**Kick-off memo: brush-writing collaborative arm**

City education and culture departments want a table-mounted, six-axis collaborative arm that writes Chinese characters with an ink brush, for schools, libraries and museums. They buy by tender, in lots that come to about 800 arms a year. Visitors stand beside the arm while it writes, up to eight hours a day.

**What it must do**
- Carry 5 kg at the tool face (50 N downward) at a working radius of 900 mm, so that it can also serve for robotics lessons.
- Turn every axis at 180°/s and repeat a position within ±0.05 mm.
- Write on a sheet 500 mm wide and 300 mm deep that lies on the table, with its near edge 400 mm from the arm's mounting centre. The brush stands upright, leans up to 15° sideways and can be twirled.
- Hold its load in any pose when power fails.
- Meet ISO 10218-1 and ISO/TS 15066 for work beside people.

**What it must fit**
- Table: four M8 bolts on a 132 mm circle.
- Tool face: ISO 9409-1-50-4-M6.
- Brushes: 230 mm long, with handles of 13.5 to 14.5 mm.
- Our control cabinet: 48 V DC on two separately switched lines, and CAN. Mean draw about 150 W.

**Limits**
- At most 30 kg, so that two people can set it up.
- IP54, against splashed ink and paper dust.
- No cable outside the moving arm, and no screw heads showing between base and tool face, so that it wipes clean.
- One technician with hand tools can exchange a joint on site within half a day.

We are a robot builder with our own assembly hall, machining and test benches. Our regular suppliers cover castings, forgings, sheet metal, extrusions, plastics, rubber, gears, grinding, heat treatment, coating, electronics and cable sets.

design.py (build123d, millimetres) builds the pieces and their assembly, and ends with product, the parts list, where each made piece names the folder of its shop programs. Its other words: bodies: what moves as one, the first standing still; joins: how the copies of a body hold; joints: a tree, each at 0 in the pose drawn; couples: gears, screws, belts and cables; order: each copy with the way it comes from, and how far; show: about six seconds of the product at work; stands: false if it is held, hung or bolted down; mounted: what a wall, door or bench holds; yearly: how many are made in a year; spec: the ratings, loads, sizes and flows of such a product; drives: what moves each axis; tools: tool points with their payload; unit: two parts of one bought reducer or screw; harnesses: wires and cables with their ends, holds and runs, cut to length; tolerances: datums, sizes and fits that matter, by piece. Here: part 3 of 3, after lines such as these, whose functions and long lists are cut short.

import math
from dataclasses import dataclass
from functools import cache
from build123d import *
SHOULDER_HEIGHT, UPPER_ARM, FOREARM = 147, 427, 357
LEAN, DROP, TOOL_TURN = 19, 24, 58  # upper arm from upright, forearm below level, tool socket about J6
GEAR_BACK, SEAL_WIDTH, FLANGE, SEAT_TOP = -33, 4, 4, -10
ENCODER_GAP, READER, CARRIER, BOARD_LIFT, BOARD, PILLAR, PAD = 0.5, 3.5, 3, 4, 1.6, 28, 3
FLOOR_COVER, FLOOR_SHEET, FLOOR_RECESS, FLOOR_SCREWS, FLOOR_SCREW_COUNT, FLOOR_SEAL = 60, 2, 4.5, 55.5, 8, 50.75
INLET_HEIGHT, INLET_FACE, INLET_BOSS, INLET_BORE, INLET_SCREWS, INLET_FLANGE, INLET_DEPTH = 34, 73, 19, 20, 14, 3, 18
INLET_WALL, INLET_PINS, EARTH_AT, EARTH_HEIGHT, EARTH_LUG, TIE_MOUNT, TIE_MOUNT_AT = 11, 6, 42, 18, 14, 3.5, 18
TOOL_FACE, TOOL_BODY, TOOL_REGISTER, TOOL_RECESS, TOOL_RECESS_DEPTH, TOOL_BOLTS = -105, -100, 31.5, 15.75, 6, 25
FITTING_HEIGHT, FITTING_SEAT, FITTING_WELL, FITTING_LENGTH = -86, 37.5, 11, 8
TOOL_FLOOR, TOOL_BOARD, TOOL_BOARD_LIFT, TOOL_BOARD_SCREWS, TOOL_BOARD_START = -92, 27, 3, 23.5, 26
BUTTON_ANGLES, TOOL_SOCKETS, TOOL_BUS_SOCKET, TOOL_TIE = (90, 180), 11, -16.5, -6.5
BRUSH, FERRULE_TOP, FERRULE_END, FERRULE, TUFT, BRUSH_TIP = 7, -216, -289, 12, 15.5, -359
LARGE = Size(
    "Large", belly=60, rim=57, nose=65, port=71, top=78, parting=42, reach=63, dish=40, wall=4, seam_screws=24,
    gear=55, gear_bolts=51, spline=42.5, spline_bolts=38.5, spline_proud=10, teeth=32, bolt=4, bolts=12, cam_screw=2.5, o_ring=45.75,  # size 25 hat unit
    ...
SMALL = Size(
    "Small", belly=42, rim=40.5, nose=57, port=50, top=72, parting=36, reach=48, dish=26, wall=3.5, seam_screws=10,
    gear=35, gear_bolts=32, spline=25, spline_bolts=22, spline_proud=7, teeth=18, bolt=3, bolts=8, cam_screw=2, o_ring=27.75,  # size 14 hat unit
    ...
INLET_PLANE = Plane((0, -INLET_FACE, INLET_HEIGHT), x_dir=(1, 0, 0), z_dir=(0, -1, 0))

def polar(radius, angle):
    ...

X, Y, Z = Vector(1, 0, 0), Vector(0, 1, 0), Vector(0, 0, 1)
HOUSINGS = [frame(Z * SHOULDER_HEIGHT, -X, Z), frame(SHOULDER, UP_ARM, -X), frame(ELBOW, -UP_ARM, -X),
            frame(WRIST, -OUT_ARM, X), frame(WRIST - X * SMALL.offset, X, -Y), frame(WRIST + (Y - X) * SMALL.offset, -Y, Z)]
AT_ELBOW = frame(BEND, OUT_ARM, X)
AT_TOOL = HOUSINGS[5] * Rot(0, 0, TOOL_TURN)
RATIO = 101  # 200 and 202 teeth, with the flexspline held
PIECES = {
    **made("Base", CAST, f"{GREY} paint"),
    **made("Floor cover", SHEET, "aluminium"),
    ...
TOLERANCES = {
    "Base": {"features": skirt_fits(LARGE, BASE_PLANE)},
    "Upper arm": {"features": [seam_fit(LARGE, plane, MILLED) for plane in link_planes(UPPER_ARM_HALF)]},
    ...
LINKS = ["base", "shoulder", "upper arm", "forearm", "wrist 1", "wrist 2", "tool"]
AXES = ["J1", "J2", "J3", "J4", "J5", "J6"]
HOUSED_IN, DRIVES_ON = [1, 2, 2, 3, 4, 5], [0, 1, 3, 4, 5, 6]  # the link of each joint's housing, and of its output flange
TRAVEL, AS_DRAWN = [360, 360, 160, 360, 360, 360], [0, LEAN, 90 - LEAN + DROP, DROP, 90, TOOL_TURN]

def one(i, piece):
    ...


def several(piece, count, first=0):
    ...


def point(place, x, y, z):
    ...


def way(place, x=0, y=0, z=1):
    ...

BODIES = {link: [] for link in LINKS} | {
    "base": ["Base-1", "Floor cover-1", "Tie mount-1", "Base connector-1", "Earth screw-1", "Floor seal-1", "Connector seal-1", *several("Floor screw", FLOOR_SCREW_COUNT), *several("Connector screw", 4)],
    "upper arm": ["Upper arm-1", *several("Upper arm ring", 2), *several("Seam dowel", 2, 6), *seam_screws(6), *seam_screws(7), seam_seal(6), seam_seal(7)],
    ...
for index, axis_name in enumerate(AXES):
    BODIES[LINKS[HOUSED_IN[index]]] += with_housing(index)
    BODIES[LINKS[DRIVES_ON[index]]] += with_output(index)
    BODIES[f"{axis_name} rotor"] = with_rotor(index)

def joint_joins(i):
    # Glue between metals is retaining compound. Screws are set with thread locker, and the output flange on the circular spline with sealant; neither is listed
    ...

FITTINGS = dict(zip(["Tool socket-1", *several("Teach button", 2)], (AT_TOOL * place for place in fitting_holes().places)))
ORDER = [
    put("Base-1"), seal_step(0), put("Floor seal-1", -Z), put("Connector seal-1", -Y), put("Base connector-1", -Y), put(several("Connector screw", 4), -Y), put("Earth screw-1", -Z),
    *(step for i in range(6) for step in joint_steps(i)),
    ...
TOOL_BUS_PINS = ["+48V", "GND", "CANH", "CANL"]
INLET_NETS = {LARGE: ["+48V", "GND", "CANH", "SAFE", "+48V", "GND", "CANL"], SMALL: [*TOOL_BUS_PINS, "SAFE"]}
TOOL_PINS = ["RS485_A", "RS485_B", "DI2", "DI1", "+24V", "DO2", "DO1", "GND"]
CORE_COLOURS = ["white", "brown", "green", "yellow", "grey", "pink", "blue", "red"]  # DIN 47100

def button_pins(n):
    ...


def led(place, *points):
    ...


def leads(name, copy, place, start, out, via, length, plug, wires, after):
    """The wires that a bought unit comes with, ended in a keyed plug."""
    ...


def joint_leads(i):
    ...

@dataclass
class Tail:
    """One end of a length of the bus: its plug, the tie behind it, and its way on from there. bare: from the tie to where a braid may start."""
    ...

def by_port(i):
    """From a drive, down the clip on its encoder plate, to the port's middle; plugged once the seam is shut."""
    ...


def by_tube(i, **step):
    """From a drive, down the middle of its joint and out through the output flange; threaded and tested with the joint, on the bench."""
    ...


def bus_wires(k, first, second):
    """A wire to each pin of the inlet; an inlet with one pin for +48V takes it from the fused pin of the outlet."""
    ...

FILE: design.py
def bus(k, name, after, first, length, second, via=(), **cover):
    # Through the joints the wires lie loose side by side, so that they twist alike both ways. CANH and CANL are twisted together, but listed singly
    holds, runs, ways = {"first": first.tie, "second": second.tie}, [["in", first.length, "first"], ["second", second.length, "out"]], []
    for hold, tail in (("first", first), ("second", second)):
        if cover and tail.bare:
            *before, port = tail.via
            holds[f"{hold} port"] = {"at": port, "along": (port - before[-1]).normalized()}
            runs.append([hold, tail.bare, *before, f"{hold} port"])
            ways.append([f"{hold} port"])
        else:
            ways.append([hold, *tail.via])
    start, *rest = *ways[0], *via, *ways[1][::-1]
    return {"name": name, "after": after, "ends": {"in": first.plug, "out": second.plug}, "holds": holds, "runs": [*runs, {"via": [start, length, *rest], **cover}],
            "wires": bus_wires(k, first.nets, second.nets)}


BASE_PAIR = {"on": "Floor cover-1", "by": "Micro-Fit 2x4", "at": Vector(-24, 0, FLOOR_RECESS + 6), "row": X}
BASE_TAIL = Tail(BASE_PAIR | {"out": Y, "mates": "Base lead.out"}, INLET_NETS[LARGE], 58,
                 {"tie": "Tie mount-1", "at": Vector(0, TIE_MOUNT_AT, FLOOR_RECESS + TIE_MOUNT + LARGE.bundle), "along": -Y}, [Z * INLET_HEIGHT])


def base_lead():
    """From the base connector to the plug pair at which J1 parts from the base, and to earth."""
    back = point(INLET_PLANE.location, 0, 0, -INLET_DEPTH)
    contacts = {str(n + 1): point(INLET_PLANE.location, *polar(INLET_PINS, 45 * n), -INLET_DEPTH) for n in range(len(INLET_NETS[LARGE]))}
    return {"name": "Base lead", "after": "Earth screw-1",
            "ends": {"in": {"on": "Base connector-1", "by": "solder", "at": back, "out": Y, "pins": contacts | {"PE": back}},
                     "out": BASE_PAIR | {"out": -Y, "mates": "Base bus.in"},
                     "earth": {"on": "Earth screw-1", "by": "ring M4", "at": Vector(EARTH_AT, 0, EARTH_HEIGHT), "out": Vector(*polar(1, 225)), "row": -Z}},
            "runs": [["in", 90, Vector(-22, -38, 42), "out"], ["in", 70, "earth"]],
            "wires": [*bus_wires(0, INLET_NETS[LARGE], INLET_NETS[LARGE]), ["PE", "in.PE", "earth.1", "1.5 mm2 green-yellow"]]}


def tool_leads(n, copy, angle, nets):
    back = FITTING_SEAT - FITTING_LENGTH
    return leads(copy.replace("-", " "), copy, AT_TOOL * Rot(0, 0, angle), (back, 0, FITTING_HEIGHT), (-1, 0, 0), [(20, 0, -81), (15, 0, -75)], 27,
                 {"board": "Tool board-1", "ref": f"J{n}", "fitted_in_place": True},
                 [(net, f"AWG30 PTFE {colour}", 0.5 if n == 2 else 0.02) for net, colour in zip(nets, CORE_COLOURS)], copy)


TOOL_TAIL = Tail({"board": "Tool board-1", "ref": "J1"}, TOOL_BUS_PINS, 9,
                 {"tie": "Tool board-1", "at": point(AT_TOOL, 0, TOOL_TIE, TOOL_FLOOR + TOOL_BOARD_LIFT + BOARD + SMALL.bundle + 0.5), "along": way(AT_TOOL, *Y)}, [])
HARNESSES = [
    *(harness for i in range(6) for harness in joint_leads(i)),
    base_lead(),
    bus(0, "Base bus", one(0, "board grommet"), BASE_TAIL, 220, by_tube(0)),
    bus(1, "Shoulder bus", one(1, "board grommet"), by_port(0), 203, by_tube(1)),
    # Along the two arms the bus lies free in a wide braid, so that it can be drawn through from cap to cap.
    bus(2, "Upper arm bus", one(2, "edge clip"), by_port(1), 312, by_port(2), cover="braid"),
    bus(3, "Forearm bus", one(2, "board grommet"), by_tube(2), 500, by_port(3), led(AT_ELBOW, (10, 0, -10), (50, 0, 0)), cover="braid"),
    bus(4, "Wrist 1 bus", one(3, "board grommet"), by_tube(3), 169, by_port(4)),
    bus(5, "Wrist 2 bus", one(4, "board grommet"), by_tube(4), 169, by_port(5)),
    bus(6, "Tool bus", "Teach button-2", by_tube(5, after="@tool flange"), 152, TOOL_TAIL),  # J6 and its tool flange are changed as one
    *(tool_leads(n, *fitting) for n, fitting in enumerate(zip(FITTINGS, (0, *BUTTON_ANGLES), (TOOL_PINS, button_pins(1), button_pins(2))), 2)),
]


# ---------------------------------------------------------------- writing


def stroke(turn, reach, height, seconds, tilt=0, twirl=0):
    """A move that takes the brush's tip to a height over the table, at a reach and a turn about the base."""
    out, rise = reach - SMALL.offset, height - BRUSH_TIP * math.cos(math.radians(tilt)) - SHOULDER_HEIGHT
    span, slope = math.hypot(out, rise), math.degrees(math.atan2(rise, out))
    corner = lambda near, far: math.degrees(math.acos((near**2 + span**2 - far**2) / (2 * near * span)))
    lean, drop = 90 - slope - corner(UPPER_ARM, FOREARM) - LEAN, corner(FOREARM, UPPER_ARM) - slope - DROP
    return {"move": dict(zip(AXES, (round(angle, 1) for angle in (turn, lean, drop - lean, drop, tilt, twirl)))), "seconds": seconds}


product = {
    "name": "Six-axis collaborative arm, 5 kg, with a calligraphy brush",
    "yearly": 800,
    "pieces": PIECES,
    "tolerances": TOLERANCES,
    "bodies": BODIES,
    "joins": [*(join for i in range(6) for join in joint_joins(i)),
              *([copy, "Upper arm-1", "press"] for copy in several("Seam dowel", 2, 6)),
              *([copy, "Forearm-1", "press"] for copy in several("Seam dowel", 2, 8)),
              ["Elbow cover-1", "Elbow cover seal-1", "snap"], ["Tie mount-1", "Floor cover-1", "glue"], ["Adapter dowel-1", "Brush adapter-1", "press"]],
    # Ranges are the controller's, counted from the pose as drawn; no axis has a hard stop.
    "joints": [*({"name": name, "type": "hinge", "on": LINKS[i], "moves": LINKS[i + 1], "at": point(HOUSINGS[i], 0, 0, GEAR_BACK - 12), "axis": way(HOUSINGS[i]),
                  "range": [-TRAVEL[i] - AS_DRAWN[i], TRAVEL[i] - AS_DRAWN[i]]} for i, name in enumerate(AXES)),
               *({"name": f"{name} rotor", "type": "hinge", "on": LINKS[HOUSED_IN[i]], "moves": f"{name} rotor", "at": HOUSINGS[i].position, "axis": way(HOUSINGS[i])}
                 for i, name in enumerate(AXES))],
    "couples": [{"follows": f"{name} rotor", "drive": name, "ratio": RATIO if HOUSED_IN[i] == i else -RATIO, "unit": True,
                 "between": [one(i, "wave generator"), one(i, "circular spline" if HOUSED_IN[i] == i else "flexspline")]} for i, name in enumerate(AXES)],
    # The reducers' limits for mean and repeated peak torque. At 80% efficiency an ampere gives 8.9 N m in a large joint and 8.1 in a small one; the motors bear 17.3 and 5 A without end.
    # The large motor's air gap is 60 across and 22 long: rated torque asks 14 kPa of it, and shut in without cooling it gives 16.
    # Arm and payload ask at most 119 N m of J2 and 11 N m of J4. The brakes hold 315 and 50 N m, and slip before the gears would ratchet.
    "drives": [{"joint": name, "by": [one(i, "stator"), one(i, "rotor")], "rated": 140 if i < 3 else 14, "peak": 204 if i < 3 else 36, "speed": 180, "brake": True}
               for i, name in enumerate(AXES)],
    "tools": [{"on": "Tool flange-1", "at": point(AT_TOOL, 0, 0, TOOL_FACE), "payload_kg": 5}],
    "harnesses": HARNESSES,
    "order": ORDER,
    "show": [stroke(-35, 520, 110, 1.2, twirl=90), stroke(-35, 520, 20, 2.1, twirl=-130), stroke(9, 620, 40, 1.3),
             stroke(9, 620, 2, 0.3), stroke(-9, 620, 2, 0.6), stroke(0, 680, 35, 0.3),
             stroke(0, 680, 2, 0.2), stroke(0, 490, 2, 0.6), stroke(0, 615, 35, 0.3),
             stroke(0, 615, 2, 0.2), stroke(0, 520, 4, 0.5, tilt=-16), stroke(0, 615, 35, 0.3),
             stroke(0, 615, 2, 0.2), stroke(0, 520, 4, 0.5, tilt=16), {"move": dict.fromkeys(AXES, 0), "seconds": 0.5}],
    "stands": False,
    "mounted": ["Base-1"],  # bolted to the table with four M8
    # 25 kg of arm, with adapter and brush
    "spec": {"grams": 25200, "volts": 48, "watts": 150, "ip": 54, "mates": [["Tool flange-1", "PCD 50"], ["Base-1", "PCD 132"]],
             "loads": [{"on": "Tool flange-1", "newtons": 50, "way": [0, 0, -1]}]},
}
